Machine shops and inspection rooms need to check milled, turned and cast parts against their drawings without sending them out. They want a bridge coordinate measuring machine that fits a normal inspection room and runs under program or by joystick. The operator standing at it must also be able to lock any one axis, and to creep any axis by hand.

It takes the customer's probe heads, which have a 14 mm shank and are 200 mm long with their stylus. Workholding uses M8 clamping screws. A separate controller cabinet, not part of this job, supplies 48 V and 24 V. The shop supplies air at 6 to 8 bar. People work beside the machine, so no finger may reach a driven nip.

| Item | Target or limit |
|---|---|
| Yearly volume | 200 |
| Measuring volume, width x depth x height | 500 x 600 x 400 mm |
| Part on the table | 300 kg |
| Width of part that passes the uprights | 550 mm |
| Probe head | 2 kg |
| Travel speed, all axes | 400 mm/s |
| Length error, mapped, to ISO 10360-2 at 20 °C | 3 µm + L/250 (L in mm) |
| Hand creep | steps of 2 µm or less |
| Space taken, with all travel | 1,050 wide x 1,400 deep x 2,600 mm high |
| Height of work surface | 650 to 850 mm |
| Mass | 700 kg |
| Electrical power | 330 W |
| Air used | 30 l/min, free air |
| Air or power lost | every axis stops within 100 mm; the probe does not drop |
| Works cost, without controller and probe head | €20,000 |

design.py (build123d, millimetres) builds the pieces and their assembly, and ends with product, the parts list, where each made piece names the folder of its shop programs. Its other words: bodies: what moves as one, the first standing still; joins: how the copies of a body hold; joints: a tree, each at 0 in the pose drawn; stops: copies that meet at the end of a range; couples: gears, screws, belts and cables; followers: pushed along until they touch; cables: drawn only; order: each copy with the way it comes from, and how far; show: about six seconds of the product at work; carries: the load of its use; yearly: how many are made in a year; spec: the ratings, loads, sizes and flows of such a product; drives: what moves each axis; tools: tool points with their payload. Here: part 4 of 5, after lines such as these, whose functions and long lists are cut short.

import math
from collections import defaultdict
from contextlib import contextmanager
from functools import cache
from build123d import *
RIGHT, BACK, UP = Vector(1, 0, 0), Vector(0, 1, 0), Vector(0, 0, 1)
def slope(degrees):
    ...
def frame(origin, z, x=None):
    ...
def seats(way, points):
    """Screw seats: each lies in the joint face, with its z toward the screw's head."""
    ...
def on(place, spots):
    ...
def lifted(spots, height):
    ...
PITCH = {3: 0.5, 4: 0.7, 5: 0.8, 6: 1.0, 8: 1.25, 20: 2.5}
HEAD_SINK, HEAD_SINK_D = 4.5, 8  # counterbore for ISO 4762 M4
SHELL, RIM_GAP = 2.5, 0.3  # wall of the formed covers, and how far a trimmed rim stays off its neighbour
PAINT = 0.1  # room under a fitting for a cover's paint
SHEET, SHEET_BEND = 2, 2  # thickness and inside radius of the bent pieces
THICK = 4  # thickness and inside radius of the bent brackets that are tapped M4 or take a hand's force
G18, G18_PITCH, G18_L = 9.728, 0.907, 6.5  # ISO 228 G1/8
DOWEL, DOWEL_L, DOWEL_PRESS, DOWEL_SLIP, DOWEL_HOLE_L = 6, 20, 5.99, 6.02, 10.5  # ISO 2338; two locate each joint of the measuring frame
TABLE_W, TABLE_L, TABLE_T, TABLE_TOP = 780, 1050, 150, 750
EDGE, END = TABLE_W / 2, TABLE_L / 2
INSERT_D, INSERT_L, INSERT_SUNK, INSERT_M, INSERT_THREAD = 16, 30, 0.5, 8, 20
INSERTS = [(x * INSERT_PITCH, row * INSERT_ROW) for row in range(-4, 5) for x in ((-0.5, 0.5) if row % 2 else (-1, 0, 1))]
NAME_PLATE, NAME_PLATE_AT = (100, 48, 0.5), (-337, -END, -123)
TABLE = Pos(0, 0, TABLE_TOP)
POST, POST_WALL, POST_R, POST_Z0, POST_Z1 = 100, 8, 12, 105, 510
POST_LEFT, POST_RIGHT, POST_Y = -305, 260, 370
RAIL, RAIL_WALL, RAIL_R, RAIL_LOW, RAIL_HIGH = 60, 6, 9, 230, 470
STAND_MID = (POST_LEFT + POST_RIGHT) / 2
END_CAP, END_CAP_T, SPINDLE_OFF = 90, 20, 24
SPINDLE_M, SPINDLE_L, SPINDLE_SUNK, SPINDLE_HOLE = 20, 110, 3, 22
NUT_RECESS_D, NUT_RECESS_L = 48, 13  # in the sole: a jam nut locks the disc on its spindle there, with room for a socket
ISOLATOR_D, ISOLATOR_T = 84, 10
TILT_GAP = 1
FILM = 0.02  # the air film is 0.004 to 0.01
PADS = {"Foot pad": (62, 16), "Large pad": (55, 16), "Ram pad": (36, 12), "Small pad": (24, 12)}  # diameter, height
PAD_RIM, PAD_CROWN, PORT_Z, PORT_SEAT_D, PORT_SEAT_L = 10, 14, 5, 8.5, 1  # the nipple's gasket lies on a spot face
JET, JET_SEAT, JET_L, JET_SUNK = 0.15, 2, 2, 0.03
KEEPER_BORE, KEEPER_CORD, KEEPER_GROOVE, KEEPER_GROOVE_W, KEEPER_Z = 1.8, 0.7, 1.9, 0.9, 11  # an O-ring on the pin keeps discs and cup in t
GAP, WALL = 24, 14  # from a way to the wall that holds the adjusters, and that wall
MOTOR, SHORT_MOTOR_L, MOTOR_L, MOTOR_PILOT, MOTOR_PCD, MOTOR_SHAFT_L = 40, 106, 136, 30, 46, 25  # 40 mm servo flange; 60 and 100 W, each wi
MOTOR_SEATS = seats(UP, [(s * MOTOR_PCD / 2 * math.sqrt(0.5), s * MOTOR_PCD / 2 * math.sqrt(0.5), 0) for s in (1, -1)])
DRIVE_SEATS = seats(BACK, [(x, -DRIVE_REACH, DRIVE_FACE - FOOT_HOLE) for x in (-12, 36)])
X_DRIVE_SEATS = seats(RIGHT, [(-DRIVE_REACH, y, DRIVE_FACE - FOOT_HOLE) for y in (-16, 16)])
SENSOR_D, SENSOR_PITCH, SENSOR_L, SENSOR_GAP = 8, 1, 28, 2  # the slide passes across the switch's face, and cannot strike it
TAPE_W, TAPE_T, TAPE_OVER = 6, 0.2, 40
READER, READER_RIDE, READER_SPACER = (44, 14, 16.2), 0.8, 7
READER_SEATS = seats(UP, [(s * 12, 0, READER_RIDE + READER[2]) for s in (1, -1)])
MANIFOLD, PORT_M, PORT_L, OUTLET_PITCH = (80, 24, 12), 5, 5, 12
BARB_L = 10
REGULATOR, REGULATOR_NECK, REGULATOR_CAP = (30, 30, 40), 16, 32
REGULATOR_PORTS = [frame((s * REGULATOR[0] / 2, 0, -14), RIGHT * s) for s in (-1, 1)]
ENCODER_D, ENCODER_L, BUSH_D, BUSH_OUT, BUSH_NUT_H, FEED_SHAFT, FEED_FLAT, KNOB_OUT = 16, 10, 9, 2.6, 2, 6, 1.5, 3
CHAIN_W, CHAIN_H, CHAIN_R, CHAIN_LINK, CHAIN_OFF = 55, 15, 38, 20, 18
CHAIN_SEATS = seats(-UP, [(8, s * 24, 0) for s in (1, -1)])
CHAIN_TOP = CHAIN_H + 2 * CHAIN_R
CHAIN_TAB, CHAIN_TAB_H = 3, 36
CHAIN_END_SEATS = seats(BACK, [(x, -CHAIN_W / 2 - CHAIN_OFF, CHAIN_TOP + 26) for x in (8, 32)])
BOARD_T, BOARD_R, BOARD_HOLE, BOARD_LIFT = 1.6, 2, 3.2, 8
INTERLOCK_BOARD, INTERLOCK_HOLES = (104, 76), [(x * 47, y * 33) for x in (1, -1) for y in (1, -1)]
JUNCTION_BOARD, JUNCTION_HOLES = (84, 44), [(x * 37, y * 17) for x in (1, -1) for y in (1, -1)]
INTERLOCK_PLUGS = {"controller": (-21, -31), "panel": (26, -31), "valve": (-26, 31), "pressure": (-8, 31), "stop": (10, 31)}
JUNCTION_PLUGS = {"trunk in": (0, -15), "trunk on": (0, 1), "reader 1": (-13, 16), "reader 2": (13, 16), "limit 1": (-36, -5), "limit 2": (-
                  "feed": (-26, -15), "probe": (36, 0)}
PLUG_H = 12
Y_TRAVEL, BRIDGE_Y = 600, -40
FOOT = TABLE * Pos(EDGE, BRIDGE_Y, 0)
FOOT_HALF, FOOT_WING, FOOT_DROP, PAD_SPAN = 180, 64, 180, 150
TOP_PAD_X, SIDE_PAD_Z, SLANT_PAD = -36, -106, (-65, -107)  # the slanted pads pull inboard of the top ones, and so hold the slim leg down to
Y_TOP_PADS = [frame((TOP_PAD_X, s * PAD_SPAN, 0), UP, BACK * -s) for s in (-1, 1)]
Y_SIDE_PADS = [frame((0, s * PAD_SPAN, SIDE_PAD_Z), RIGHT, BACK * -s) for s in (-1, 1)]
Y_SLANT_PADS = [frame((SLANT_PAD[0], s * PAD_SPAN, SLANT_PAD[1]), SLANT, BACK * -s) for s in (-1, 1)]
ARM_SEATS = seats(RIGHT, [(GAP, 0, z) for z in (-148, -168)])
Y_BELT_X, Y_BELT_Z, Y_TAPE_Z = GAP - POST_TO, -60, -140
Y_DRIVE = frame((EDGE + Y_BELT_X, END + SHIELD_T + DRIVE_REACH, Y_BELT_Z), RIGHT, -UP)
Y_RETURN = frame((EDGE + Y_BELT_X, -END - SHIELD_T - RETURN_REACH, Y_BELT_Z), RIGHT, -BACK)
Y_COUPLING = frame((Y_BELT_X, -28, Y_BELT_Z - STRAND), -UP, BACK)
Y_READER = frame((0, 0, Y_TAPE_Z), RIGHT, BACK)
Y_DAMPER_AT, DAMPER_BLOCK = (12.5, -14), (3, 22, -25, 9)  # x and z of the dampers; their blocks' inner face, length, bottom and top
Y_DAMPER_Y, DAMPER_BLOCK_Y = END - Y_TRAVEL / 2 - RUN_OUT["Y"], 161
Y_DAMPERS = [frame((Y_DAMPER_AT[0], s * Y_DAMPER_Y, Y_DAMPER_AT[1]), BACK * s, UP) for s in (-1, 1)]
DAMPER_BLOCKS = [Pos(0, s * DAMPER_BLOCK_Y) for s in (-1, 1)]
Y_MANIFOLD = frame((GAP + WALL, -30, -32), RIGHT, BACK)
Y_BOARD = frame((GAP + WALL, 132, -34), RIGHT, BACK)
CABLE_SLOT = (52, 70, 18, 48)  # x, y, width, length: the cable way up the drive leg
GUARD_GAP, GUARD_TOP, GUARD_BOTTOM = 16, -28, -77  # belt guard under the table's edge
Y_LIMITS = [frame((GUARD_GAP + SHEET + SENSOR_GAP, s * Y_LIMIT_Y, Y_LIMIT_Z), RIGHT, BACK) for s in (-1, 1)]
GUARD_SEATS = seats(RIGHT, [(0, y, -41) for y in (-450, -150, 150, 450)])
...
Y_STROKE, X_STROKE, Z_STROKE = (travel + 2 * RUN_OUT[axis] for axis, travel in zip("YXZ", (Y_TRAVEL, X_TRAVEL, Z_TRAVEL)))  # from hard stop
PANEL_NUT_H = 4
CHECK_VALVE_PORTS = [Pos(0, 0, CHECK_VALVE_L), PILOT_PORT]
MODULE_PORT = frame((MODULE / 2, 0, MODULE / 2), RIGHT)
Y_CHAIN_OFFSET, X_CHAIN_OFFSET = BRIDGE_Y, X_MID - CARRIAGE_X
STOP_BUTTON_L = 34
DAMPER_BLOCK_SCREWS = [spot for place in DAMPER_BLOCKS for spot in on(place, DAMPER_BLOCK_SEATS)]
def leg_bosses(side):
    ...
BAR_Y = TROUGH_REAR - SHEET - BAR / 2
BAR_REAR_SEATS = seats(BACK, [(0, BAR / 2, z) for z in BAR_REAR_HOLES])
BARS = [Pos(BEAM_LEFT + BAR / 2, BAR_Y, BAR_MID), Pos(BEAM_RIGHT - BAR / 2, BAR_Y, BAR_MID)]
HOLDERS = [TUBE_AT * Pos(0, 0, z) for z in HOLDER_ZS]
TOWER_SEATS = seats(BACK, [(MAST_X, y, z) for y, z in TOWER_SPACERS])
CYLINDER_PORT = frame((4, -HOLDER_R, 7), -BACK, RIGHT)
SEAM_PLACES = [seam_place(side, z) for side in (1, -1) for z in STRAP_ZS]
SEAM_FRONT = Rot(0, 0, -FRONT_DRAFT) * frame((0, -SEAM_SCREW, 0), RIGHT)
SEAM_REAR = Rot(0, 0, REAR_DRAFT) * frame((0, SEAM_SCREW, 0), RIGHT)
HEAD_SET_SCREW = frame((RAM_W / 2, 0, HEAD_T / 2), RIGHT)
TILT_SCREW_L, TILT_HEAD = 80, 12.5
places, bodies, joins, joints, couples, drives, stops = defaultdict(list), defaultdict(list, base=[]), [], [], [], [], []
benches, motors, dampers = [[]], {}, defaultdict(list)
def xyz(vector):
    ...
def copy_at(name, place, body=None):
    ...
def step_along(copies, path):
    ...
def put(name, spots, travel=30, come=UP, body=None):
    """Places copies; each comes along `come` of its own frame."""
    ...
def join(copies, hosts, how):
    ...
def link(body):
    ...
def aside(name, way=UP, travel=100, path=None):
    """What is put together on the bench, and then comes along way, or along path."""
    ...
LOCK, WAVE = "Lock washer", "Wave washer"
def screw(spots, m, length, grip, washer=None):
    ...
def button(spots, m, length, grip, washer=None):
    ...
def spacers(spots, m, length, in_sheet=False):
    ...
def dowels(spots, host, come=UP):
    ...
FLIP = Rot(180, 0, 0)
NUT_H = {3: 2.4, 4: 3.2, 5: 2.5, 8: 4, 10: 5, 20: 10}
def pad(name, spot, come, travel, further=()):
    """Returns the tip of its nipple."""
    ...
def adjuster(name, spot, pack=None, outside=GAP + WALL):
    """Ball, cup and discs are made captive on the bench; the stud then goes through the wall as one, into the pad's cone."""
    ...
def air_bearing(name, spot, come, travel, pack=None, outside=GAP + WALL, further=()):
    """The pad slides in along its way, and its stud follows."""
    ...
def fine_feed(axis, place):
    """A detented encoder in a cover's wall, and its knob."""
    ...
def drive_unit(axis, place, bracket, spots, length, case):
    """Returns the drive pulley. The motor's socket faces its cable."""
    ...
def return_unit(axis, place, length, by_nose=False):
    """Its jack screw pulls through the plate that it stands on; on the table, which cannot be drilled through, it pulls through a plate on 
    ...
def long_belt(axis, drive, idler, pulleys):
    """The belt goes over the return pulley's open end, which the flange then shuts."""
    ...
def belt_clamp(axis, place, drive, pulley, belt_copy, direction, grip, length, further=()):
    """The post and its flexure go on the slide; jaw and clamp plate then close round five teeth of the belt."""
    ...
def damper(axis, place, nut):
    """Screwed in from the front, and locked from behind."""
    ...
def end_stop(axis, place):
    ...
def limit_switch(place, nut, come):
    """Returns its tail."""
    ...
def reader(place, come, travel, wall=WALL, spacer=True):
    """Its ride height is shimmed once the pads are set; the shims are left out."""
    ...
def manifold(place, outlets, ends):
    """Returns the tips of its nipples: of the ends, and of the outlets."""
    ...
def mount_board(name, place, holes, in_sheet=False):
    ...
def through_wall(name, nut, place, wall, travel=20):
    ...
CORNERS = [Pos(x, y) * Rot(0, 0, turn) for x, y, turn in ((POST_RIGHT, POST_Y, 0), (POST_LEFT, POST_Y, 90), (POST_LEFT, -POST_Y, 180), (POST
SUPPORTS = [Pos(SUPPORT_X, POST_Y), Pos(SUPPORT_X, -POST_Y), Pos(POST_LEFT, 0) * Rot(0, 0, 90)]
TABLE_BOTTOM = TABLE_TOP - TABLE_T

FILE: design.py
with aside("stand", UP, 50):
    legs = put("Stand leg", lifted(CORNERS, (POST_Z0 + POST_Z1) / 2))
    upper_rails = []
    for z, up in ((RAIL_LOW, -1), (RAIL_HIGH, 1)):
        cross = put("Cross rail", [frame((STAND_MID, y, z), RIGHT, BACK * up) for y in (POST_Y, -POST_Y)], 300, BACK * up)
        side = put("Side rail", [frame((x, 0, z), BACK * up, -RIGHT) for x in (POST_LEFT, POST_RIGHT)], 300, BACK * up)
        for rail, ends in zip(cross + side, ((0, 1), (2, 3), (1, 2), (3, 0))):
            join([rail], [legs[k] for k in ends], "weld")
        upper_rails = cross + side
    for z, come in ((POST_Z0 - END_CAP_T, -UP), (POST_Z1, UP)):
        for plate, leg in zip(put("Leg plate", lifted(CORNERS, z), 20, come), legs):
            join([plate], [leg], "weld")
    for plate, rail in zip(put("Support plate", lifted(SUPPORTS, RAIL_HIGH + RAIL / 2), 40), upper_rails):
        join([plate], [rail], "weld")
    FEET = [corner * Pos(SPINDLE_OFF, SPINDLE_OFF) for corner in CORNERS]
    put("Spindle", lifted(FEET, SPINDLE_SUNK + SPINDLE_L), 30, -UP)
    put("Jam nut M20", lifted(FEET, POST_Z0 - END_CAP_T - NUT_H[20]), 85, -UP)
    put("Foot disc", FEET, 30, -UP)
    put("Jam nut M20", lifted(FEET, NUT_RECESS_L - NUT_H[20]), NUT_RECESS_L + 2, -UP)  # locks the disc, so that its flats turn the spindle
put("Spindle", lifted(SUPPORTS, TABLE_BOTTOM - ISOLATOR_T - SPINDLE_SUNK), 45)
put("Jam nut M20", lifted(SUPPORTS, RAIL_HIGH + RAIL / 2 + END_CAP_T), 75)
SUPPORT_DISCS = [spot * FLIP for spot in lifted(SUPPORTS, TABLE_BOTTOM - ISOLATOR_T)]
discs = put("Foot disc", SUPPORT_DISCS, 30, -UP)
put("Jam nut M20", lifted(SUPPORT_DISCS, NUT_RECESS_L - NUT_H[20]), NUT_RECESS_L + 2, -UP)
isolators = put("Isolator", lifted(SUPPORTS, TABLE_BOTTOM - ISOLATOR_T), 10)
for isolator, disc in zip(isolators, discs):
    join([isolator], [disc], "glue")
put("Jam nut M20", lifted(FEET[1:3], POST_Z1 + END_CAP_T), 15)
put("Anti-tilt screw", lifted(FEET[1:3], TABLE_BOTTOM - TILT_GAP - TILT_HEAD), 40)

# ---------------------------------------------------------------- Air unit, sockets and interlock board
with aside("service plate", RIGHT, 60):
    put("Service plate", Location())
    put("Y chain", Y_CHAIN, 30)
    button(on(Y_CHAIN, CHAIN_SEATS), 4, 8, SHEET)
    through_wall("Base socket", "Socket nut", SOCKETS[0], SHEET)
    through_wall("Motor socket", "Motor socket nut", SOCKETS[1], SHEET)
    through_wall("Conduit gland", "Gland nut", SERVICE_GLAND, SHEET)
    mount_board("Interlock board", INTERLOCK, INTERLOCK_HOLES, in_sheet=True)
    # The modules are sealed to each other by their maker's joiners, which are left out
    for name, module in zip(("Air filter", "Air filter", "Main regulator", "Solenoid valve", "Pressure switch"), MODULES):
        put(name, module, 50)
        button(on(module, MODULE_SEATS), 4, 10, SHEET, LOCK)
    put("Air inlet", MODULES[0] * Rot(0, 0, 180) * MODULE_PORT, G18_L + 1)
    put("Line valve", MODULES[-1] * MODULE_PORT, G18_L + 1)
    AIR_OUT = MODULES[-1] * MODULE_PORT * Pos(0, 0, LINE_VALVE_L)
    put("Air receiver", RECEIVER, 20)
    button(on(RECEIVER, RECEIVER_SEATS), 4, 6, SHEET, LOCK)
    put("Air outlet", [AIR_OUT] + on(RECEIVER, RECEIVER_PORTS), G18_L + 1)
    spacers(on(SERVICE_TUB, points_at(TUB_SCREWS)), 4, TUB_SPACER, in_sheet=True)
    with aside("service cover", RIGHT, TUB_SPACER + 5):
        cover = put("Service cover", SERVICE_TUB)
        join(put("Grommet", on(SERVICE_TUB, TUB_PORTS), 8), cover, "snap")
    button(on(SERVICE_TUB, points_at(TUB_SCREWS)), 4, 8, TUB_SPACER + SHELL, WAVE)
screw(SERVICE_SEATS, 6, 8, SHEET, LOCK)

# ---------------------------------------------------------------- Table and Y drive
table = put("Table", TABLE, 100)
join(table, isolators, "rests")
join(put("Table insert", on(TABLE, points_at(INSERTS, -INSERT_SUNK)), INSERT_L + 2), table, "glue")
join(put("Rating plate", TABLE * frame(NAME_PLATE_AT, -BACK, RIGHT), 5), table, "glue")
join(put("Y scale", TABLE * frame((EDGE, 0, Y_TAPE_Z), RIGHT, BACK), 5), table, "glue")
shields = put("Front shield", TABLE, 10, -BACK) + put("Rear shield", TABLE, 10, BACK)
y_pulleys = [drive_unit("Y", TABLE * Y_DRIVE, "Drive bracket", DRIVE_SEATS, 25, "Brake servo case"), return_unit("Y", TABLE * Y_RETURN, 25, by_nose=True)]
y_belt = long_belt("Y", TABLE * Y_DRIVE, TABLE * Y_RETURN, y_pulleys)
GUARD = TABLE * Pos(EDGE, 0, 0)
spacers(on(GUARD, GUARD_SEATS), 4, GUARD_GAP)
put("Guide cover", GUARD, 30, RIGHT)
button(on(GUARD, GUARD_SEATS), 4, 8, GUARD_GAP + SHEET, LOCK)

# ---------------------------------------------------------------- Bridge
SLIM_AT = BEAM * SLIM_LEG
SLIM_PAD = SLIM_AT * Pos(0, SLIM_PAD_Y, -LEG_H) * Rot(0, 0, 90)
OUT_OF_GROOVE = [-UP * 70, RIGHT * 160]
LEFT_END, RIGHT_END = BEAM * Pos(BEAM_LEFT, 0, 0), BEAM * Pos(BEAM_RIGHT, 0, 0)
with link("bridge"):
    y_nipples = [pad("Foot pad", spot, UP, 20) for spot in on(FOOT, Y_TOP_PADS)] + [pad("Large pad", SLIM_PAD, UP, 20)]
    with aside("bridge", UP, 200):
        beam = put("Beam", BEAM)
        join(put("X scale", BEAM * frame((X_MID, X_TAPE_Y, 0), -UP, RIGHT), 5), beam, "glue")
        join(put("Beam bushing", BEAM * BEAM_PORT, 12), beam, "glue")
        put("Leg head", SLIM_AT * LEG_HEAD, 20, -UP)
        screw(on(SLIM_AT * LEG_HEAD, LEG_HEAD_SEATS), 6, 50, LEG_HEAD_H)
        put("Slim leg", SLIM_AT, LEG_HEAD_H + 10, -UP)
        with aside("leg block", -UP, 45):
            put("Leg block", SLIM_AT * LEG_BLOCK)
            adjuster("Large pad", SLIM_PAD)
        put("Countersunk screw M4x12", lifted(on(SLIM_AT, SLIM_SEATS), SLIM_WALL), 13)
        with aside("drive leg", -UP, 20):
            leg = put("Drive leg", FOOT)
            dowels(on(FOOT, LEG_HIGH_DOWELS + LEG_LOW_DOWELS), leg, -UP)
        screw(on(FOOT, LEG_HIGH_SEATS), 8, 30, LEG_FLANGE)
        put("Y foot", FOOT, 20, -UP)
        screw(on(FOOT, LEG_LOW_SEATS), 8, 30, LEG_FLANGE)
        for spot in on(FOOT, Y_TOP_PADS):
            adjuster("Foot pad", spot)
        for place, spot in zip(DAMPER_BLOCKS, Y_DAMPERS):
            with aside("damper block", -RIGHT, 100):
                put("Damper block", FOOT * place)
                damper("Y", FOOT * spot, Y_DAMPER_Y - DAMPER_BLOCK_Y + DAMPER_BLOCK[1] / 2)
        screw(on(FOOT, DAMPER_BLOCK_SCREWS), 4, 25, WALL)
    put("Leg hatch", SLIM_AT * HATCH_PLACE, 10)
    button(on(SLIM_AT * HATCH_PLACE, HATCH_SEATS), 4, 6, SHEET, LOCK)
    belt_clamp("Y", FOOT * Y_COUPLING, TABLE * Y_DRIVE, y_pulleys[0], y_belt, BACK, WALL, 25, further=[-BACK * 240])
    reader(FOOT * Y_READER, -RIGHT, 220)
    y_nipples += [air_bearing("Large pad", spot, -RIGHT, 70) for spot in on(FOOT, Y_SIDE_PADS)]
    for side, spot in zip((-1, 1), on(FOOT, Y_SLANT_PADS)):
        arm = FOOT * Pos(0, side * PAD_SPAN)
        step_along([copy_at("Preload arm", arm)], [BACK * side * 100, *OUT_OF_GROOVE])
        screw(on(arm, ARM_SEATS), 8, 30, WALL)
        y_nipples.append(air_bearing("Large pad", spot, -RIGHT, 130, "Paired disc springs", further=OUT_OF_GROOVE))
    y_limits = [limit_switch(FOOT * place, GAP + WALL - place.position.X, UP) for place in Y_LIMITS]
    put("Chain end", FOOT * Y_CHAIN_SHOE, 40, BACK)
    screw(on(FOOT * Y_CHAIN_SHOE, CHAIN_END_SEATS), 4, 12, CHAIN_TAB)
    y_trunk, y_outlets = manifold(FOOT * Y_MANIFOLD, (0, 1, 3, 4, 5, 6, 7), (0, 1))
    mount_board("Junction board", FOOT * Y_BOARD, JUNCTION_HOLES)  # the same board as on the carriage; here its probe socket stays empty
    for name, side in (("Inner leg cover", -1), ("Outer leg cover", 1)):
        spacers(on(FOOT, leg_bosses(side)), 4, LEG_COVER_SPACER)
        put(name, FOOT, LEG_COVER_HALF, RIGHT * side)
        button(on(FOOT, leg_bosses(side)), 4, 8, LEG_COVER_SPACER + SHELL, WAVE)

# ---------------------------------------------------------------- Carriage
with link("carriage"):
    with aside("carriage body", UP, 200):
        saddle = put("Carriage body", CARRIAGE)
        dowels(on(CARRIAGE, HOUSING_DOWELS + DECK_DOWELS), saddle)
    strap = put("Carriage strap", CARRIAGE, 20, -UP)
    screw(on(CARRIAGE, STRAP_SEATS), 6, 25, WALL)
    x_nipples = [air_bearing("Large pad", CARRIAGE * spot, come, travel) for spot, come, travel in
                 zip(X_FRONT_PADS + X_REAR_PADS, (BACK, -BACK, RIGHT, -BACK, BACK), (60, 60, 110, 60, 60))]
    x_nipples.append(air_bearing("Large pad", CARRIAGE * X_UNDER_PAD, BACK, 100, "Disc springs"))
    reader(CARRIAGE * X_READER, RIGHT, 90)
    put("Outrigger", CARRIAGE, 20, BACK)
    screw(on(CARRIAGE, OUTRIGGER_SEATS), 4, 12, OUTRIGGER_T)

with link("bridge"):
    for place in X_STOPS:
        end_stop("X", BEAM * place)
    x_limits = [limit_switch(BEAM * place, -place.position.Z - NUT_H[8], -UP) for place in X_LIMITS]
    with aside("right end", RIGHT, 160):
        put("Right end plate", RIGHT_END)
        x_pulleys = [drive_unit("X", BEAM * X_DRIVE, "X drive bracket", X_DRIVE_SEATS, 16, "Servo case")]
    with aside("left end", -RIGHT, 100):
        put("Left end plate", LEFT_END)
        x_pulleys.append(return_unit("X", BEAM * X_RETURN, 16))
    for end, way, bar in ((LEFT_END, -RIGHT, BARS[0]), (RIGHT_END, RIGHT, BARS[1])):
        screw(on(end, seats(way, [(0, y, z) for y, z in BEAM_END_HOLES])), 6, 20, PLATE_T)
        put("Cover bar", BEAM * bar, 30, BACK)
        screw(on(end, seats(way, [(0, BAR_Y, BAR_MID + z) for z in BAR_END_HOLES])), 4, 20, PLATE_T)
    x_belt = long_belt("X", BEAM * X_DRIVE, BEAM * X_RETURN, x_pulleys)
    put("Nip guard", BEAM * NIP_GUARD, 60)
    put("Drive guard", BEAM * DRIVE_GUARD, 60)
    button(on(BEAM * NIP_GUARD, NIP_SEATS) + on(BEAM * DRIVE_GUARD, DRIVE_GUARD_SEATS), 4, 10, THICK)

with link("carriage"):
    belt_clamp("X", CARRIAGE * X_COUPLING, BEAM * X_DRIVE, x_pulleys[0], x_belt, RIGHT, OUTRIGGER_T, 12)
    put("Chain end", CARRIAGE * X_CHAIN_SHOE, 20, BACK)
    screw(on(CARRIAGE * X_CHAIN_SHOE, CHAIN_END_SEATS), 4, 8, CHAIN_TAB)
    with aside("upper frame", UP, 60):
        mast = put("Upper frame", CARRIAGE)
        dowels(on(CARRIAGE, MAST_DOWELS), mast)
        z_pulleys = [drive_unit("Z", CARRIAGE * Z_DRIVE, "Drive bracket", DRIVE_SEATS, 20, "Brake servo case")]
        put("Frame rib", CARRIAGE, 120)
        screw(on(CARRIAGE, RIB_SEATS), 4, 20, MAST_T)
        put("Deck", CARRIAGE, 20, -UP)
        screw(on(CARRIAGE, MAST_FOOT_SEATS), 6, 20, MAST_FOOT_GRIP)
        screw([CARRIAGE * RIB_FOOT_SEAT], 4, 16, RIB_GRIP)
    screw(on(CARRIAGE, DECK_SEATS), 6, 25, DECK_T)
    with aside("frame top", UP, 80):
        put("Frame top", CARRIAGE)
        z_pulleys.append(return_unit("Z", CARRIAGE * Z_RETURN, 16))
    screw(on(CARRIAGE, MAST_TOP_SEATS), 6, 20, CROWN_T)
    screw([CARRIAGE * RIB_TOP_SEAT], 4, 16, CROWN_T)
    for place in Z_STOPS:
        end_stop("Z", CARRIAGE * place)
    z_limits = [limit_switch(CARRIAGE * place, place.position.X - MAST_FACE + MAST_T, UP) for place in Z_LIMITS]

# ---------------------------------------------------------------- Ram
ARM = RAM * BALANCE_ARM
HOUSING_FACE = RAM_GAP + HOUSING_WALL

with link("carriage"):
    with aside("ram unit", -BACK, 60):
        put("Ram housing", CARRIAGE)
        with link("ram"), aside("ram", -UP, 580):
            ram = put("Ram", RAM)
            join(put("Z scale", RAM * frame((RAM_W / 2, Z_TAPE_Y, Z_READER.position.Z - RAM_LOW - Z_TRAVEL / 2), RIGHT, UP), 5), ram, "glue")
            with aside("head flange", -UP, 20):
                flange = put("Head flange", RAM)
                join(put("Probe socket", RAM * PROBE_SOCKET, PROBE_SOCKET_L + 1), flange, "glue")
                put("Set screw M5x16", RAM * HEAD_SET_SCREW * Pos(0, 0, -3), 20)
            screw(on(RAM, points_at(RAM_CORNERS, HEAD_T, -UP)), 4, 20, HEAD_T - HEAD_SINK)
        z_nipples = [air_bearing("Small pad", CARRIAGE * spot, -RIGHT, 60, outside=HOUSING_FACE) for spot in Z_SMALL_PADS]
        z_nipples.append(air_bearing("Ram pad", CARRIAGE * Z_FIXED_PADS[0], -RIGHT, 60, outside=HOUSING_FACE))
        z_nipples.append(air_bearing("Ram pad", CARRIAGE * Z_SPRUNG_PADS[0], -RIGHT, 200, "Disc springs", HOUSING_FACE))
    screw(on(CARRIAGE, HOUSING_SEATS + DECK_EDGE_SEATS), 6, 25, HOUSING_WALL)
    reader(CARRIAGE * Z_READER, RIGHT, 220, HOUSING_WALL, spacer=False)
    z_nipples += [air_bearing("Ram pad", CARRIAGE * spot, -RIGHT, 70, outside=HOUSING_FACE) for spot in Z_FIXED_PADS[1:]]
    z_nipples.append(air_bearing("Ram pad", CARRIAGE * Z_SPRUNG_PADS[1], -RIGHT, 200, "Disc springs", HOUSING_FACE))
    with aside("cylinder", RIGHT, 30):
        tube = put("Balance tube", CARRIAGE * TUBE_AT * Pos(0, 0, TUBE_Z0))
        join(put("Tube holder", CARRIAGE * HOLDERS[1], 240), tube, "glue")
        join(put("Cylinder foot", CARRIAGE * HOLDERS[0], 20, -UP), tube, "glue")
    screw([spot for holder in HOLDERS for spot in on(CARRIAGE * holder, HOLDER_SEATS)], 4, 16, HOLDER_EAR_T)
    CHECK_VALVE = CARRIAGE * HOLDERS[0] * CYLINDER_PORT
    put("Check valve", CHECK_VALVE, 5)
    put("Small nipple", on(CHECK_VALVE, CHECK_VALVE_PORTS), 5)
with link("ram"):
    cap = put("Ram cap", RAM * Pos(0, 0, RAM_L), 20)
    screw(on(RAM, points_at(RAM_CORNERS, RAM_L)), 4, 16, RAM_CAP_T - HEAD_SINK)
    with aside("balance arm", UP, 260):
        arm = put("Balance arm", ARM)
        rod_at = ARM * Pos(ROD_X, 0, 0)
        join(put("Ball joint", rod_at * Pos(0, 0, JOINT_Z), 10, -UP), arm, "press")
        with aside("piston rod", -UP, 20):
            put("Piston rod", rod_at * Pos(0, 0, ROD_TOP))
            piston_at = rod_at * Pos(0, 0, ROD_TOP - ROD_L + PISTON_THREAD - 1)
            put("Thin nut M5", piston_at, 10, -UP)
            put("Balance piston", piston_at, 10, -UP)
            put("Thin nut M5", rod_at * Pos(0, 0, JOINT_Z - NUT_H[5]), 20)
        put("Thin nut M5", rod_at * Pos(0, 0, JOINT_Z + JOINT_W + 1), 10)
    screw(on(ARM, BALANCE_ARM_SEATS), 4, 20, BALANCE_ARM_SIDE[-1][1])
with link("carriage"):
    z_belt = long_belt("Z", CARRIAGE * Z_DRIVE, CARRIAGE * Z_RETURN, z_pulleys)
with link("ram"):
    belt_clamp("Z", RAM * Z_COUPLING, CARRIAGE * Z_DRIVE, z_pulleys[0], z_belt, UP, BALANCE_ARM_T, 30)

# ---------------------------------------------------------------- Air and boards on the carriage, and the covers
RELIEF = CARRIAGE * RELIEF_REGULATOR
with link("carriage"):
    x_trunk, x_outlets = manifold(CARRIAGE * X_MANIFOLD, (0, 1, 2, 4, 5, 6), (0, 1))
    z_trunk, z_outlets = manifold(CARRIAGE * Z_MANIFOLD, range(8), (0, 1))
    mount_board("Junction board", CARRIAGE * Z_BOARD, JUNCTION_HOLES)
    put("Hood bracket", CARRIAGE, 20, -BACK)
    button(on(CARRIAGE, HOOD_BRACKET_SEATS), 4, 10, THICK)
    with aside("balance regulator", -BACK, 40):
        put("Relief bracket", CARRIAGE)
        put("Balance regulator", RELIEF, REGULATOR_CAP + 2, -UP)
        put("Regulator nut", RELIEF * Pos(0, 0, SHEET), REGULATOR_CAP)
        put("Large nipple", RELIEF * REGULATOR_PORTS[0], 5)
        put("Small nipple", RELIEF * REGULATOR_PORTS[1], 5)
    button(on(CARRIAGE, RELIEF_SEATS), 4, 10, SHEET, LOCK)

with link("bridge"):
    with aside("beam cover", BACK, 130):
        put("Beam cover", BEAM)
        step_along([copy_at("X chain", BEAM * X_CHAIN)], [UP * 55, -BACK * 120])
        button(on(BEAM * X_CHAIN, CHAIN_SEATS), 4, 8, SHEET)
    button([spot for bar in BARS for spot in on(BEAM * bar, BAR_REAR_SEATS)], 4, 10, SHEET, LOCK)
    for name, end, way in (("Left end cap", LEFT_END, -RIGHT), ("Right end cap", RIGHT_END, RIGHT)):
        spots = on(end, seats(way, [(way.X * PLATE_T, y, z) for y, z in CAP_SCREWS]))
        spacers(spots, 4, CAP_SPACER)
        with aside("end cap", way, 45):
            put(name, end)
            if end is LEFT_END:
                fine_feed("X", BEAM * X_FEED)
        button(spots, 4, 8, CAP_SPACER + SHELL + PAINT / 2, WAVE)

with link("carriage"):
    cover_face = TOWER_REAR - SHELL
    for spot in TOWER_SEATS:
        spacers([CARRIAGE * spot], 4, round(cover_face - spot.position.Y))
    with aside("rear cover", path=[UP * 150, BACK * 300]):
        put("Rear cover", CARRIAGE)
        put("Seam strap", on(CARRIAGE, SEAM_PLACES), 10, -RIGHT)
        button([CARRIAGE * place * SEAM_REAR for place in SEAM_PLACES], 4, 8, SHELL, WAVE)
    button(on(CARRIAGE, seats(BACK, [(MAST_X, cover_face, z) for _, z in TOWER_SPACERS])), 4, 8, SHELL, WAVE)
    with aside("front cover", -BACK, 260):
        put("Front cover", CARRIAGE)
        fine_feed("Z", CARRIAGE * Z_FEED)
    button([CARRIAGE * place * SEAM_FRONT for place in SEAM_PLACES] + on(CARRIAGE, HOOD_SEATS), 4, 8, SHELL, WAVE)

DRIVE_COVER = TABLE * DRIVE_TUB
spacers(on(DRIVE_COVER, points_at(DRIVE_TUB_SCREWS)), 4, TUB_SPACER)
with aside("drive cover", BACK, TUB_SPACER + 5):
    cover = put("Drive cover", DRIVE_COVER)
    join(put("Grommet", DRIVE_COVER * DRIVE_TUB_PORT, 8), cover, "snap")
    through_wall("Stop button", "Button nut", DRIVE_COVER * STOP_BUTTON, SHELL, STOP_BUTTON_L + 4)
button(on(DRIVE_COVER, points_at(DRIVE_TUB_SCREWS)), 4, 8, TUB_SPACER + SHELL, WAVE)
PANEL_AT = TABLE * PANEL
put("Panel bracket", PANEL_AT, 20, -BACK)
screw(on(PANEL_AT, PANEL_BRACKET_SEATS), 4, 16, THICK)
with aside("corner panel", -BACK, 110):
    put("Corner panel", PANEL_AT)
    put("Toggle switch", on(PANEL_AT, SWITCHES), 24, -UP)  # lever and body are drawn as one
    put("Switch nut", lifted(on(PANEL_AT, SWITCHES), PAINT), 20)
    through_wall("Conduit gland", "Gland nut", PANEL_AT * PANEL_GLAND * Pos(0, 0, PAINT), SHELL + PAINT)
    fine_feed("Y", PANEL_AT * Y_FEED)
button(on(PANEL_AT, PANEL_SEATS), 4, 8, SHELL + PAINT / 2, WAVE)

# ---------------------------------------------------------------- Axes; each runs from hard stop to hard stop, past both ends of its measuring range
slides, followers = [], []
for axis, host, body, place, way, middle, stroke, strikers in (("Y", "base", "bridge", FOOT, BACK, -BRIDGE_Y, Y_STROKE, shields), ("X", "bridge", "carriage", CARRIAGE, RIGHT, X_MID - CARRIAGE_X, X_STROKE, 2 * strap),
                                                               ("Z", "carriage", "ram", CARRIAGE * Pos(RAM_X, RAM_Y, Z_MID), UP, RAM_LOW + Z_TRAVEL / 2 - RAM_Z, Z_STROKE, 2 * cap)):
    ends = [middle - stroke / 2, middle + stroke / 2]
    slides.append({"name": axis, "type": "slide", "on": host, "moves": body, "at": xyz(place.position), "axis": xyz(way), "range": ends})
    for end, striker, (joint, case, plunger) in zip(ends, strikers, dampers[axis]):
        stops.append({"joint": axis, "at": end, "between": [striker, case]})
        followers.append({"joint": joint, "between": [plunger, striker], "toward": 1})

# The controller stands in a cabinet of its own, with the hand box that carries joystick, stop and reset button; its two leads end at the base's sockets.
# 48 V, 10 A, from the cabinet through its contactor, by the motor socket:
#   Y and Z servo (2.9 A, limited to 3.4), X servo (1.8 A, limited to 2.3) and their shaft encoders: the axis's driver, by one 7 mm cable each
#   three spring-applied brakes (24 V, 0.25 A each): the drivers' brake outputs, fed from the interlock relay through the axis switches, by the motors' cables
# 24 V, 2.5 A, from the cabinet, by the signal socket:
#   through the interlock board's 2 A fuse: relay 0.03 A, contactor 0.18 A, brakes 0.75 A
#   stop buttons on the drive cover (4 mm lead) and the hand box, and pressure switch (4 mm lead): in series with the relay's coil. Any one cuts the 48 V and drops all
#     three brakes, which stop the bridge in 45 mm; the controller watches the relay's guided back contact
#   air valve 0.08 A: a controller output, by the interlock board and a 4 mm lead; it stays open until the slides stand
#   three axis switches on the panel: each passes the relay's 24 V on to its axis's driver and brake, by the conduit and the interlock board; off, it locks the slide
#   Y fine feed encoder: a controller counter, by the conduit and the interlock board
#   by the 8 mm trunk: the bridge's junction board with the Y and X limit switches and the X fine feed, and the carriage's with those of Z (3 mm leads, 0.01 A each)
# 5 V, 0.5 A, from the converter on each junction board:
#   Y reader (bridge), X and Z reader (carriage), 0.15 A each: the controller's counters, by 4 mm leads and the trunk
# No mains comes into the machine; the frame is earthed by a core in each motor cable
# Probe: the controller's probe input, by the trunk and a 4 mm lead down the ram
cables = []
AIR, POWER, SIGNAL = "#2a62c9 plastic", "black rubber", "#5a5c5e plastic"


def at(place, *points):
    return [(place * Pos(point)).position for point in points]


def lead(d, finish, *runs, sweep=False):
    """Each run is a body and its points. Corners are rounded to three diameters, or as widely as they can be if it sweeps;
    a point that is paired with a radius takes that."""
    corners = [(body, *(point if isinstance(point, tuple) else (point.position if isinstance(point, Location) else point, 3 * d))) for body, points in runs for point in points]
    through = [(corners[0][0], corners[0][1], corners[1][1] - corners[0][1])]
    for (_, before, _), (body, here, radius), (_, after, _) in zip(corners, corners[1:], corners[2:]):
        come, go = here - before, after - here
        reach = min(come.length, go.length) / 2 if sweep else radius * slope(come.get_angle(go) / 2)
        through += [(body, here - come.normalized() * reach, come), (body, here + go.normalized() * reach, go)]
    through.append((corners[-1][0], corners[-1][1], corners[-1][1] - corners[-2][1]))
    kept = [through[0]] + [point for last, point in zip(through, through[1:]) if (point[1] - last[1]).length > 0.3]
    cables.append({"d": d, "finish": finish, "through": [[body, xyz(point), xyz(way.normalized())] for body, point, way in kept]})


def chain_loop(chain, travel, offset, lane):
    """The fixed end of a lane in a chain, and the corners of its loop."""
    far = (travel / 2 + 2 * CHAIN_LINK + offset) / 2 + CHAIN_R
    return at(chain, (0, lane, CHAIN_H / 2)) + [(point, CHAIN_R) for point in at(chain, (far, lane, CHAIN_H / 2), (far, lane, CHAIN_TOP - CHAIN_H / 2))]


def plug(board, plugs, name, dx=0, dy=0):
    """The last two points of a lead that comes to a plug from dx, dy."""
    x, y = plugs[name]
    return at(board, (x + dx, y + dy, BOARD_LIFT + BOARD_T + PLUG_H + 4), (x, y, BOARD_LIFT + BOARD_T + PLUG_H))


def motor_socket(axis, length, out):
    """The last two points of a motor's cable, which comes straight at the socket from a distance."""
    return at(motors[axis], (MOTOR / 2 + 6 + out, 0, 14 - length), (MOTOR / 2 + 6, 0, 14 - length))


def y_plug(name, dx=0, dy=0):
    return plug(FOOT * Y_BOARD, JUNCTION_PLUGS, name, dx, dy)


def z_plug(name, dx=0, dy=0):
    return plug(CARRIAGE * Z_BOARD, JUNCTION_PLUGS, name, dx, dy)


def base_plug(name, dx=0, dy=0):
    return plug(INTERLOCK, INTERLOCK_PLUGS, name, dx, dy)


def through_y_chain(lane, turn_y):
    """Up through the tray, round the chain, and out under the foot to its outer side."""
    x, low, high = Y_CHAIN.position.X + lane, TRAY_Z + CHAIN_H / 2, TRAY_Z + CHAIN_TOP - CHAIN_H / 2 - TABLE_TOP
    fixed = [Vector(x, TRAY_SLOT[1] - 4, low)] + chain_loop(Y_CHAIN, Y_STROKE, Y_CHAIN_OFFSET, -lane)
    return fixed, at(FOOT, (x - EDGE, Y_CHAIN_END, high), (x - EDGE, turn_y, high), (58, turn_y, high))


def under_tray(lane, z):
    return [Vector(Y_CHAIN.position.X + lane, TRAY_SLOT[1] - 4, z)]


def up_leg(y, x=CABLE_SLOT[0], start=-8):
    return at(FOOT, (x, y, start), (x, y, LEG_H - 40))


def out_of_beam(y, across, up=0, x=CABLE_SLOT[0]):
    """From the slot in the beam's floor out of the port in its rear slope, and down behind it."""
    return at(FOOT, (x, y, LEG_H + 116 - y + 3 * up)) + at(BEAM * BEAM_PORT, (across, up, -22), (across, up, 56 + up))


def along_trough(lane, x):
    y = X_CHAIN.position.Y + lane
    return at(BEAM, (x, 178, 20), (x, y, TROUGH_FLOOR + SHEET + CHAIN_H / 2))


def through_x_chain(lane, turn_x, past, z, y):
    """Round the chain, past the belt clamp, and up beside the carriage into the tower."""
    here, high = X_CHAIN.position.Y + lane, X_CHAIN.position.Z + CHAIN_TOP - CHAIN_H / 2
    return chain_loop(BEAM * X_CHAIN, X_STROKE, X_CHAIN_OFFSET, -lane), at(CARRIAGE, (X_CHAIN_END, here, high), (turn_x, here, high), past, (67, 152, z), (67, y, z + 4))


def socket_tail(k, dy=0, dz=0):
    return [SOCKETS[k].position + Vector(16, dy, dz)]


def front_way(*points):
    return at(CARRIAGE * FRONT_WAY, *points)


def rear_way(*points):
    return at(CARRIAGE * REAR_WAY, *[(-x, y, z) for x, y, z in points])


def carriage(*points):
    return at(CARRIAGE, *points)


def world(*points):
    return [Vector(point) for point in points]


JET_Z, FEED_LEAD = FILM + PORT_Z, (-ENCODER_D / 2, 0, -SHELL - ENCODER_L / 2)

# Air: 6 mm trunk from the air unit, through the receiver and the three manifolds, to the counterbalance's regulator
RECEIVER_TIPS = lifted(on(RECEIVER, RECEIVER_PORTS), BARB_L)
lead(6, AIR, ("base", [AIR_OUT * Pos(0, 0, BARB_L)] + world((313, -214, 400), (313, -214, 186), (326, -255, 186)) + RECEIVER_TIPS[:1]))
fixed, moving = through_y_chain(-15, -135)
lead(6, AIR, ("base", RECEIVER_TIPS[1:] + world((326, -255, 436)) + under_tray(-15, 426) + fixed), ("bridge", moving + at(FOOT, (52, -134, -32)) + [y_trunk[0]]))
fixed, moving = through_x_chain(-6, 22, (40, 164, 104), 113, 110)
lead(6, AIR, ("bridge", [y_trunk[1]] + at(FOOT, (52, 61, -32)) + up_leg(61)[1:] + out_of_beam(61, 11) + along_trough(-6, 414) + fixed),
     ("carriage", moving + carriage((67, 102, 165), (64, 112, 197), (-54, 124, 194), (-54, 52, 193)) + [x_trunk[0]]))
lead(6, AIR, ("carriage", [x_trunk[1]] + carriage((-54, 52, 346), (-54, 0, 312), (-54, -199, 300), (-50, -199, 209), (-10, -199, 209)) + [z_trunk[1]]))
REGULATOR_TIPS = lifted(on(RELIEF, REGULATOR_PORTS), BARB_L)
lead(6, AIR, ("carriage", [z_trunk[0]] + carriage((-10, -199, 71), (-56, -212, 64), (-56, -235, 16)) + REGULATOR_TIPS[:1]))

# Air: 4 mm tubes to the Y pads
for side, top, flank, slant, outlets in ((-1, y_nipples[0], y_nipples[3], y_nipples[5], (0, 4, 5)), (1, y_nipples[1], y_nipples[4], y_nipples[6], (3, 7, 6))):
    y, tips = side * 88, [(FOOT.inverse() * y_outlets[k]).position for k in outlets]
    slant_x, _, slant_z = (FOOT.inverse() * slant).position
    lead(4, AIR, ("bridge", [top] + at(FOOT, (TOP_PAD_X, y, JET_Z), (45, y, 2.5), (44, tips[0].Y, 4)) + [y_outlets[outlets[0]]]))
    lead(4, AIR, ("bridge", [flank] + at(FOOT, (JET_Z, y, SIDE_PAD_Z), (45, y, SIDE_PAD_Z), (44, tips[1].Y, -90)) + [y_outlets[outlets[1]]]))
    lead(4, AIR, ("bridge", [slant] + at(FOOT, (slant_x, y, slant_z), (-30, y, -166), (45, y, -166), (44, tips[2].Y, -150)) + [y_outlets[outlets[2]]]))
SLIM_HOSE = SLIM_AT * Pos(0, SLIM_HOSE_Y)
lead(4, AIR, ("bridge", [y_outlets[1]] + at(FOOT, (44, -36, 4), (54, -10, 11), (52, 50, 3)) + at(FOOT, (52, 50, LEG_H + 28)) + at(SLIM_HOSE, (0, 0, 28), (0, 0, JET_Z - LEG_H)) + [y_nipples[2]]))

# Air: from the regulator to the cylinder's check valve, and the pilot line that holds that open
VALVE_TIPS = lifted(on(CHECK_VALVE, CHECK_VALVE_PORTS), BARB_L)
lead(4, AIR, ("carriage", REGULATOR_TIPS[1:] + carriage((63, -235, 16), (63, -200, -53)) + VALVE_TIPS[:1]))
lead(4, AIR, ("carriage", [z_outlets[6]] + carriage((42, -199, 146), (46, -203, 45), (97, -165, 0), (97, -132.5, -53)) + VALVE_TIPS[1:]))

# Air: 4 mm tubes to the X pads
for outlet, nipple, points in (
        (4, 2, carriage((-54, 15, 244), (-69, 15, 218), (-69, 30, 170)) + front_way((-69, HIGH_WAY, JET_Z))),
        (5, 0, carriage((-54, 4, 256), (-71, 4, 226)) + front_way((-73, 110, 11), (-X_PAD_SPAN, 90, JET_Z))),
        (6, 1, carriage((-54, -8, 268), (-68, -8, 234)) + front_way((-67, 100, 13), (X_PAD_SPAN, 100, JET_Z))),
        (0, 3, carriage((-54, 90, 244), (-69, 92, 218)) + rear_way((-70, 132, 8), (-X_PAD_SPAN, 108, JET_Z))),
        (1, 4, carriage((-54, 100, 256), (-67, 102, 226)) + rear_way((-66, 116, 9), (X_PAD_SPAN, 112, 4))),
        (2, 5, carriage((-54, 112, 268), (-66, 113, 230)) + rear_way((-67, 128, 17), (0, 126, 14), (0, 2, 11)) + carriage((0, 145, -JET_Z)))):
    lead(4, AIR, ("carriage", [x_outlets[outlet]] + points + [x_nipples[nipple]]))

# Air: 4 mm tubes to the Z pads, in through the housing's two windows
REAR_JET, FRONT_JET = RAM_Y + RAM_W / 2 + JET_Z, RAM_Y - RAM_W / 2 - JET_Z
for outlet, nipple, plan in ((0, 0, [(0, FRONT_JET), (-19, FRONT_JET)]), (1, 2, [(0, FRONT_JET), (RAM_X, FRONT_JET)]), (2, 6, [(0, RAM_Y)]), (3, 3, [(0, REAR_JET), (RAM_X, REAR_JET)]),
                             (4, 1, [(0, FRONT_JET), (-1, FRONT_JET)]), (5, 4, [(0, RAM_Y)]), (7, 5, [(0, RAM_Y)])):
    x, y, z = (CARRIAGE.inverse() * z_outlets[outlet]).position
    lane = x + math.copysign(12.5, x - RAM_X)
    lead(4, AIR, ("carriage", [z_outlets[outlet]] + carriage((lane, y, z), *[(px or lane, py, z - 0.5) for px, py in plan]) + [z_nipples[nipple]]))

# Motors: one cable each for phases, encoder and brake
lead(7, POWER, ("base", motor_socket("Y", MOTOR_L, 28)[::-1] + at(TABLE, (191, 570, -78)) + world((191, 571, 400), (337, 445, 232), (339, 214, 232), (339, 215, 298), (322, 187, 298)) + socket_tail(1, 5, 2)))
fixed, moving = through_y_chain(-6, -122)
lead(7, POWER, ("base", socket_tail(1, -3, -4) + world((333, 175, 296), (332.5, 174, 234), (362.5, 60, 240)) + under_tray(-6, 240) + fixed),
     ("bridge", moving + at(FOOT, (58, -105, -140), (58, 69, -100)) + at(FOOT, (52, 69, -8)) + up_leg(69)[1:] + out_of_beam(69, 3) + at(BEAM, (422, 178, 20)) + motor_socket("X", SHORT_MOTOR_L, 36)))
fixed, moving = through_y_chain(3, -110)
loop, tower = through_x_chain(3, 28, (48, 166, 112), 121.5, 118)
lead(7, POWER, ("base", socket_tail(1, -3, 5) + world((341, 177, 303), (340, 177, 196), (371.5, 100, 200)) + under_tray(3, 226) + fixed),
     ("bridge", moving + at(FOOT, (58, -95, -149), (58, 77, -109)) + at(FOOT, (52, 77, -8)) + up_leg(77)[1:] + out_of_beam(77, -4.5) + along_trough(3, 429.5) + loop),
     ("carriage", tower + carriage((71, 110, 190), (60, 82, 262)) + motor_socket("Z", MOTOR_L, 35)))

# Signal trunk, readers, limit switches and probe
fixed, moving = through_y_chain(13, -96)
lead(8, SIGNAL, ("base", socket_tail(0) + world((339, 167.5, 304), (339, 168.5, 250), (352, 168, 212), (381.5, 100, 212)) + under_tray(13, 212) + fixed), ("bridge", moving + at(FOOT, (58, -85, -158), (62, 132, -120)) + y_plug("trunk in", 0, -20)))
loop, tower = through_x_chain(13, 37, (56, 170, 124), 130, 127)
lead(8, SIGNAL, ("bridge", y_plug("trunk on", -18, 6)[::-1] + at(FOOT, (54, 86, -18)) + up_leg(86)[1:] + out_of_beam(86, -12.5) + along_trough(13, 437.5) + loop),
     ("carriage", tower + carriage((67, 120, 176), (58, 108, 290), (10, 98, 305)) + z_plug("trunk in", 0, -8)[1:]))
lead(4, SIGNAL, ("bridge", at(FOOT, (9, READER[0] / 2, Y_TAPE_Z), (9, 50, Y_TAPE_Z), (47, 50, Y_TAPE_Z), (50, 72, -95), (42, 80, -50), (42, 82, -8), (62, 106, -2)) + y_plug("reader 1")[1:]))
lead(4, SIGNAL, ("carriage", carriage((READER[0] / 2, X_TAPE_Y, -9), (34, X_TAPE_Y, -9), (34, 146, -9)) + rear_way((36, 2, 12), (40, 126, 12)) + carriage((68, 92, 148), (66, 80, 180), (64, 60, 225), (40, 55, 280)) + z_plug("reader 1", 0, 8)[1:]))
READER_Y = RAM_Y + Z_TAPE_Y
lead(4, SIGNAL, ("carriage", carriage((25, READER_Y, 82), (25, READER_Y, 96), (60, READER_Y, 96), (68, READER_Y + 6, 266), (75, -90, 266), (69, 50, 318)) + z_plug("reader 2")[1:]))
lead(3, SIGNAL, ("carriage", at(CARRIAGE * Z_FEED, (0, 0, -SHELL - ENCODER_L), (0, 0, -28)) + carriage((80, -225, -40), (72, -160, -20), (74, -140, 60), (74, -128, 258), (75, -90, 258), (70, 50, 300), (30, 96, 284)) + z_plug("feed")[1:]))
for limit, name, y, x in ((z_limits[0], "limit 1", 74, 2), (z_limits[1], "limit 2", 70, 6)):
    z = (CARRIAGE.inverse() * limit).position.Z
    lead(3, SIGNAL, ("carriage", [limit] + carriage((-66, -20, z), (-66, y, 368), (x, y, 368), (x, y, 284)) + z_plug(name)[1:]))
for limit, name, points in ((y_limits[0], "limit 1", [(65, -120, -68), (65, 70, -68)]), (y_limits[1], "limit 3", [(64, 120, -68)])):
    lead(3, SIGNAL, ("bridge", [limit] + at(FOOT, *points) + y_plug(name, -4, -10)))
for limit, name, y, z in ((x_limits[0], "limit 4", 73, 28), (x_limits[1], "limit 2", 65, 24)):
    lead(3, SIGNAL, ("bridge", [limit, limit * Pos(0, 0, z - 6)] + at(FOOT, (58.5, 35, LEG_H + z), (58.5, y, LEG_H + z), (58.5, y, 4), (65, y + 12, y - 100)) + y_plug(name)[1:]))
lead(3, SIGNAL, ("bridge", at(BEAM * X_FEED, FEED_LEAD) + at(BEAM, (-408, 170, 6), (-408, 62, 62), (-340, 62, 50), (400, 15, 36)) + at(FOOT, (53, 55, LEG_H + 36), (53, 55, 0), (66, 56, -30), (60, 80, -50)) + y_plug("feed", -12, -3)))
lead(4, SIGNAL, ("ram", at(RAM * PROBE_WAY, (0, 0, 0), (0, 0, 30)) + at(RAM, (0, 0, 160), (0, 0, RAM_L + 40), (-48, 0, RAM_L + 40), (-48, 0, RAM_L + 10))),
     ("carriage", [(point, 30) for point in carriage((-58, RAM_Y, 420), (-58, -75, 420))] + carriage((-57, -75, 580), (-56, 62, 580), (-18, 62, 555), (-6, 80, 370)) + z_plug("probe")[1:]))

# Air unit, stop button and panel, to the interlock board
for k, name, end, x, y, z in ((3, "valve", 66, 331, 220, 256), (4, "pressure", 61, 335, 224, 246)):
    tip = at(MODULES[k], (0, end, MODULE / 2))
    lead(4, SIGNAL, ("base", tip + world((313, tip[0].Y, z), (313, y - 14, z), (x, y, z), (x, y, 330)) + base_plug(name, 0, -25)))
lead(4, SIGNAL, ("base", at(DRIVE_COVER * STOP_BUTTON, (0, 0, -STOP_BUTTON_L), (0, 0, -STOP_BUTTON_L - 14)) + at(TABLE, (198, 576, -56)) + world((198, 576, 400), (344, 450, 242), (342, 222, 242), (342, 222, 330)) + base_plug("stop", 0, -25)))
lead(5, SIGNAL, ("base", socket_tail(0, -3, 6) + world((324, 140, 304)) + base_plug("controller", -8, -8)[1:]))
GLAND_IN = PANEL_AT * PANEL_GLAND
lead(3, SIGNAL, ("base", at(PANEL_AT * Y_FEED, FEED_LEAD) + at(PANEL_AT, (77, -70, -35), (66, -60, -98)) + at(GLAND_IN, (3, 0, -30), (3, 0, 0))))
for k, switch in enumerate(on(PANEL_AT, SWITCHES)):
    lead(3, SIGNAL, ("base", at(switch, (-4, 0, -18), (-7, 4 * k, -22), (-24, 15 * k, -43)) + at(PANEL_AT, (10 + 4 * k, -62, -105)) + at(GLAND_IN, (-3, 3.2 * (k - 1), -24), (-3, 3.2 * (k - 1), 0))))
lead(16, POWER, ("base", at(GLAND_IN, (0, 0, 0), (0, 0, 45)) + world((374, -540, 455), (396, -485, 290), (396, -410, 125), (368, -345, 25), (250, -200, 12), (150, 60, 12), (150, 220, 150), (160, 220, 296)) + [SERVICE_GLAND]), sweep=True)
lead(6, SIGNAL, ("base", [SERVICE_GLAND] + world((322, 220, 296)) + base_plug("panel")[1:]))

# ================================================================ Parts list
STEEL, AL, CAST, SHEET_AL, STAINLESS = "mild steel S235", "aluminium 6061-T6", "aluminium A356", "aluminium 5052-H32", "stainless steel 303"
BLACK, WHITE, GREY, DARK, ANODISED = "#141414 paint", "#e9e9e4 paint", "#77797a paint", "#2c2d2f paint", "#2a2b2d aluminium"
MADE = {
    (STEEL, BLACK): ["Stand leg", "Cross rail", "Side rail", "Leg plate", "Support plate"],
    (STEEL, "blackened steel"): ["Foot disc"],
    ("steel DC01", BLACK): ["Service plate"],
    ("steel DC01", "zinc steel"): ["Relief bracket", "Seam strap", "Panel bracket", "Hood bracket", "Nip guard", "Drive guard", "Outrigger", "Front shield", "Rear shield"],
    ("rubber NBR", "black rubber"): ["Isolator"],
    (STAINLESS, "stainless steel"): ["Table insert", "Spacer ring", "Spacer sleeve"],
    ("stainless steel 304", "stainless steel"): ["Piston rod"],
    ("alloy steel 42CrMo4", "blackened steel"): ["Adjuster", "Sprung adjuster", "Ball cup", "Drive shaft", "Return shaft"],
    ("stainless spring steel 301", "stainless steel"): ["Flexure"],
    (CAST, "aluminium"): ["Y foot", "Drive leg", "Carriage body"],
    (AL, ANODISED): ["Beam", "Ram", "Head flange", "Knob", "Stop bracket", "Damper block"],
    ("aluminium 7075-T6", ANODISED): list(PADS),
    (AL, WHITE): ["Slim leg"],
    (SHEET_AL, WHITE): ["Leg hatch"],
    (AL, "aluminium"): ["End pulley", "Reduction wheel", "Motor pinion", "Bearing cartridge", "Drive bracket", "X drive bracket", "Return bracket", "Belt jaw", "Clamp plate", "Belt post",
                        "Reader spacer", "Manifold", "Preload arm", "Leg block", "Right end plate", "Left end plate", "Cover bar", "Carriage strap", "Ram housing", "Deck", "Upper frame", "Frame top",
                        "Tube holder", "Cylinder foot", "Ram cap", "Balance arm", "Pulley flange", "Jack plate", "Leg head", "Frame rib"],
    (SHEET_AL, "aluminium"): ["Rating plate"],
    (SHEET_AL, DARK): ["Beam cover", "Guide cover"],
    ("ABS", WHITE): ["Inner leg cover", "Outer leg cover", "Front cover", "Rear cover", "Corner panel"],
    ("ABS", GREY): ["Left end cap", "Right end cap"],
    ("ABS", "black plastic"): ["Service cover", "Drive cover"],
    ("FR4", "green plastic"): ["Interlock board", "Junction board"],
}


def thread(spot, d, depth, pitch=None, male=False):
    return {"male": male, "d": d, "pitch": pitch or PITCH[d], "from": xyz(spot.position), "to": xyz((spot * Pos(0, 0, -depth)).position)}


def threads(spots, d, depth, pitch=None, male=False):
    return [thread(spot, d, depth, pitch, male) for spot in spots]


def bought(name, material, finish, grams, *tapped):
    return {"bought": name, "material": material, "finish": finish, "grams": grams, **({"threads": sum(tapped, [])} if tapped else {})}


HERE = [Location()]
M5_STUD = threads(HERE, PORT_M, 3.5, male=True)
MODULE_THREADS = threads(MODULE_SEATS, 4, 8) + threads([MODULE_PORT, Rot(0, 0, 180) * MODULE_PORT], G18, G18_L + 2, G18_PITCH)
G18_STUD = threads(HERE, G18, G18_L, G18_PITCH, True)
SERVO, BRAKE_SERVO = (f"servo motor 48 V {rating} with encoder and 24 V spring-applied brake, 40 mm flange" for rating in ("60 W 0.19 Nm", "100 W 0.32 Nm"))
ENCODER = "panel rotary encoder 24 V, 24 detents, 6 mm shaft with flat"
PANEL_NUT = [Pos(0, 0, PANEL_NUT_H)]
BOUGHT = {
    "Table": bought("granite surface plate 780 x 1050 x 150, grade 00, lapped to drawing", "granite", "#1f2122 stone", 362000, threads(TABLE_M6, 6, TABLE_THREAD), threads(TABLE_M4, 4, TABLE_THREAD)),
    "Spindle": {"bought": f"ROD M20x{SPINDLE_L}", "finish": "blackened steel"},

    "Anti-tilt screw": {"bought": f"ISO4017 M20x{TILT_SCREW_L}", "finish": "blackened steel"},
    "Jam nut M20": {"bought": "ISO4035 M20", "finish": "blackened steel"},
    "Lock nut M10": {"bought": "ISO4035 M10x0.75"},
    "Lock nut M10x1": {"bought": "ISO4035 M10x1"},
    "Lock nut M8": {"bought": "ISO4035 M8x1"},
    "Dowel pin": {"bought": f"ISO2338 {DOWEL}x{DOWEL_L}"},
    "Thin nut M5": {"bought": "ISO4035 M5"},
    "Ball": {"bought": "BALL 6"},
    "Bearing outer ring": {"bought": "BEARING 608"},
    "Bearing inner ring": {"bought": "BEARING 608"},
    "Nut M3": {"bought": "ISO4032 M3"},
    "Nut M4": {"bought": "ISO4032 M4"},
    "Washer M4": {"bought": "ISO7089 M4"},
    "Wave washer M4": {"bought": "DIN137 M4", "finish": "blackened steel"},
    "Lock washer M4": bought("ribbed lock washer DIN 9250 S4, 4.3 x 7 x 0.5, 0.9 high when free", "spring steel", "blackened steel", 0.1),
    "Lock washer M6": bought("ribbed lock washer DIN 9250 S6, 6.4 x 10 x 0.7, 1.2 high when free", "spring steel", "blackened steel", 0.25),
    "Keeper ring": {"bought": f"ORING {KEEPER_BORE}x{KEEPER_CORD}", "material": "rubber NBR"},
    "Jet": bought(f"sapphire orifice {JET} in a 2 mm brass holder", "brass", "brass", 0.05),
    "Disc springs": bought("disc springs 8 x 3.2 x 0.5, two in series", "spring steel", "blackened steel", 0.35),
    "Paired disc springs": bought("disc springs 8 x 3.2 x 0.5, two nested pairs in series", "spring steel", "blackened steel", 0.7),
    "Balance tube": bought(f"precision-bore borosilicate tube {TUBE_BORE} x {TUBE_D} x {TUBE_L}, for a seal-less air cylinder", "glass", "clear", 178),
    "Balance piston": bought(f"graphite piston {TUBE_BORE} with ball joint M5, matched to its glass bore", "graphite", "#303032 stone", 6, threads(HERE, ROD_D, PISTON_THREAD)),
    "Ball joint": bought("spherical plain bearing GE5", "steel", "steel", 4),
    "Servo case": bought(SERVO, "aluminium", "black paint", 450, threads(MOTOR_SEATS, 4, 10)),
    "Servo rotor": bought(SERVO, "steel", "steel", 120),
    "Brake servo case": bought(BRAKE_SERVO, "aluminium", "black paint", 600, threads(MOTOR_SEATS, 4, 10)),
    "Brake servo rotor": bought(BRAKE_SERVO, "steel", "steel", 140),
    "Reduction belt": bought("timing belt HTD 288-3M-9", "rubber", "black rubber", 6),
    "Y belt": bought("timing belt HTD 5M-9, steel cord, welded endless, 2340 long", "rubber", "black rubber", 85),
    "X belt": bought("timing belt HTD 5M-9, steel cord, welded endless, 1625 long", "rubber", "black rubber", 60),
    "Z belt": bought("timing belt HTD 5M-9, steel cord, welded endless, 1120 long", "rubber", "black rubber", 40),
    "Feed encoder": bought(ENCODER, "zinc", "nickel", 8, threads([Pos(0, 0, BUSH_OUT)], BUSH_D, BUSH_OUT + SHELL, 0.75, True)),
    "Feed spindle": bought(ENCODER, "stainless steel", "stainless steel", 5),
    "Encoder nut": bought("panel nut M9 x 0.75", "brass", "nickel", 0.7, threads([Pos(0, 0, BUSH_NUT_H)], BUSH_D, BUSH_NUT_H, 0.75)),
    "Stop button": bought("emergency stop button 22 mm, latching, two forced-opening contacts 24 V 2 A", "PA6", "#c0281e plastic", 35, threads(HERE, STOP_BUTTON_D, 12, 1, True)),
    "Button nut": bought("panel nut M22 x 1", "PA6", "black plastic", 2, threads(PANEL_NUT, STOP_BUTTON_D, PANEL_NUT_H, 1)),
    "Limit switch": bought("inductive sensor M8 x 1, 24 V, PNP, normally closed, 4 mm on all metals", "stainless steel", "stainless steel", 12, threads([Pos(0, 0, SENSOR_L)], SENSOR_D, SENSOR_L, SENSOR_PITCH, True)),
    "Y scale": bought(f"self-adhesive tape scale, 20 um pitch, {Y_STROKE + TAPE_OVER} long", "steel", "gold", 7),
    "X scale": bought(f"self-adhesive tape scale, 20 um pitch, {X_STROKE + TAPE_OVER} long", "steel", "gold", 6),
    "Z scale": bought(f"self-adhesive tape scale, 20 um pitch, {Z_STROKE + TAPE_OVER} long", "steel", "gold", 4),
    "Scale reader": bought("optical encoder read head 5 V, 0.1 um", "aluminium", "black paint", 20, threads(READER_SEATS, 3, 7)),
    "Small nipple": bought("barb fitting M5 for 4 mm tube", "brass", "nickel", 2, M5_STUD),
    "Large nipple": bought("barb fitting M5 for 6 mm tube", "brass", "nickel", 2, M5_STUD),
    "Port plug": bought("blanking plug M5", "brass", "nickel", 1.5, M5_STUD),
    "Air inlet": bought("push-in fitting G1/8 for 8 mm tube", "brass", "nickel", 14, G18_STUD),
    "Air outlet": bought("barb fitting G1/8 for 6 mm tube", "brass", "nickel", 7, G18_STUD),
    "Check valve": bought("pilot-operated air check valve M5", "brass", "nickel", 16, M5_STUD, threads(CHECK_VALVE_PORTS, PORT_M, PORT_L)),
    "Line valve": bought("air check valve G1/8, 10 bar", "brass", "nickel", 24, G18_STUD, threads([Pos(0, 0, LINE_VALVE_L)], G18, G18_L + 2, G18_PITCH)),
    "Air receiver": bought("air receiver 0.4 l, 16 bar, G1/8 ports", "stainless steel", "stainless steel", 540, threads(RECEIVER_PORTS, G18, 10, G18_PITCH), threads(RECEIVER_SEATS, 4, 4.8)),
    "Balance regulator": bought("precision relieving air regulator, M5 ports, 0 to 4 bar, with locking cap", "aluminium", "aluminium", 110,
                                threads(REGULATOR_PORTS, PORT_M, PORT_L), threads([Pos(0, 0, 14)], REGULATOR_NECK, 14, 1, True)),
    "Regulator nut": bought("panel nut M16 x 1", "brass", "nickel", 5, threads(PANEL_NUT, REGULATOR_NECK, PANEL_NUT_H, 1)),
    "Air filter": bought("modular air filter with automatic drain, 10 bar", "aluminium", "#c9ccce paint", 190, MODULE_THREADS),
    "Main regulator": bought("modular air regulator with gauge, 0.5 to 8 bar", "aluminium", "#c9ccce paint", 220, MODULE_THREADS),
    "Solenoid valve": bought("modular 3/2 solenoid valve 24 V 2 W", "aluminium", "#c9ccce paint", 200, MODULE_THREADS),
    "Pressure switch": bought("modular air pressure switch 24 V, set to 4.5 bar", "aluminium", "#c9ccce paint", 170, MODULE_THREADS),
    "Y chain": bought("cable chain 15 x 55, radius 38, 500 long", "PA6", "black plastic", 160, threads(CHAIN_SEATS, 4, 10)),
    "X chain": bought("cable chain 15 x 55, radius 38, 440 long", "PA6", "black plastic", 145, threads(CHAIN_SEATS, 4, 10)),
    "Chain end": bought("cable chain end bracket 55", "PA6", "black plastic", 14),
    "Toggle switch": bought("toggle switch 24 V 3 A, M6 x 0.75 bush", "steel", "black plastic", 6, threads([Pos(0, 0, 5)], 6, 5 + SHELL, 0.75, True)),
    "Switch nut": bought("dress nut M6 x 0.75", "brass", "black plastic", 3, threads([Pos(0, 0, 5)], 6, 5, 0.75)),
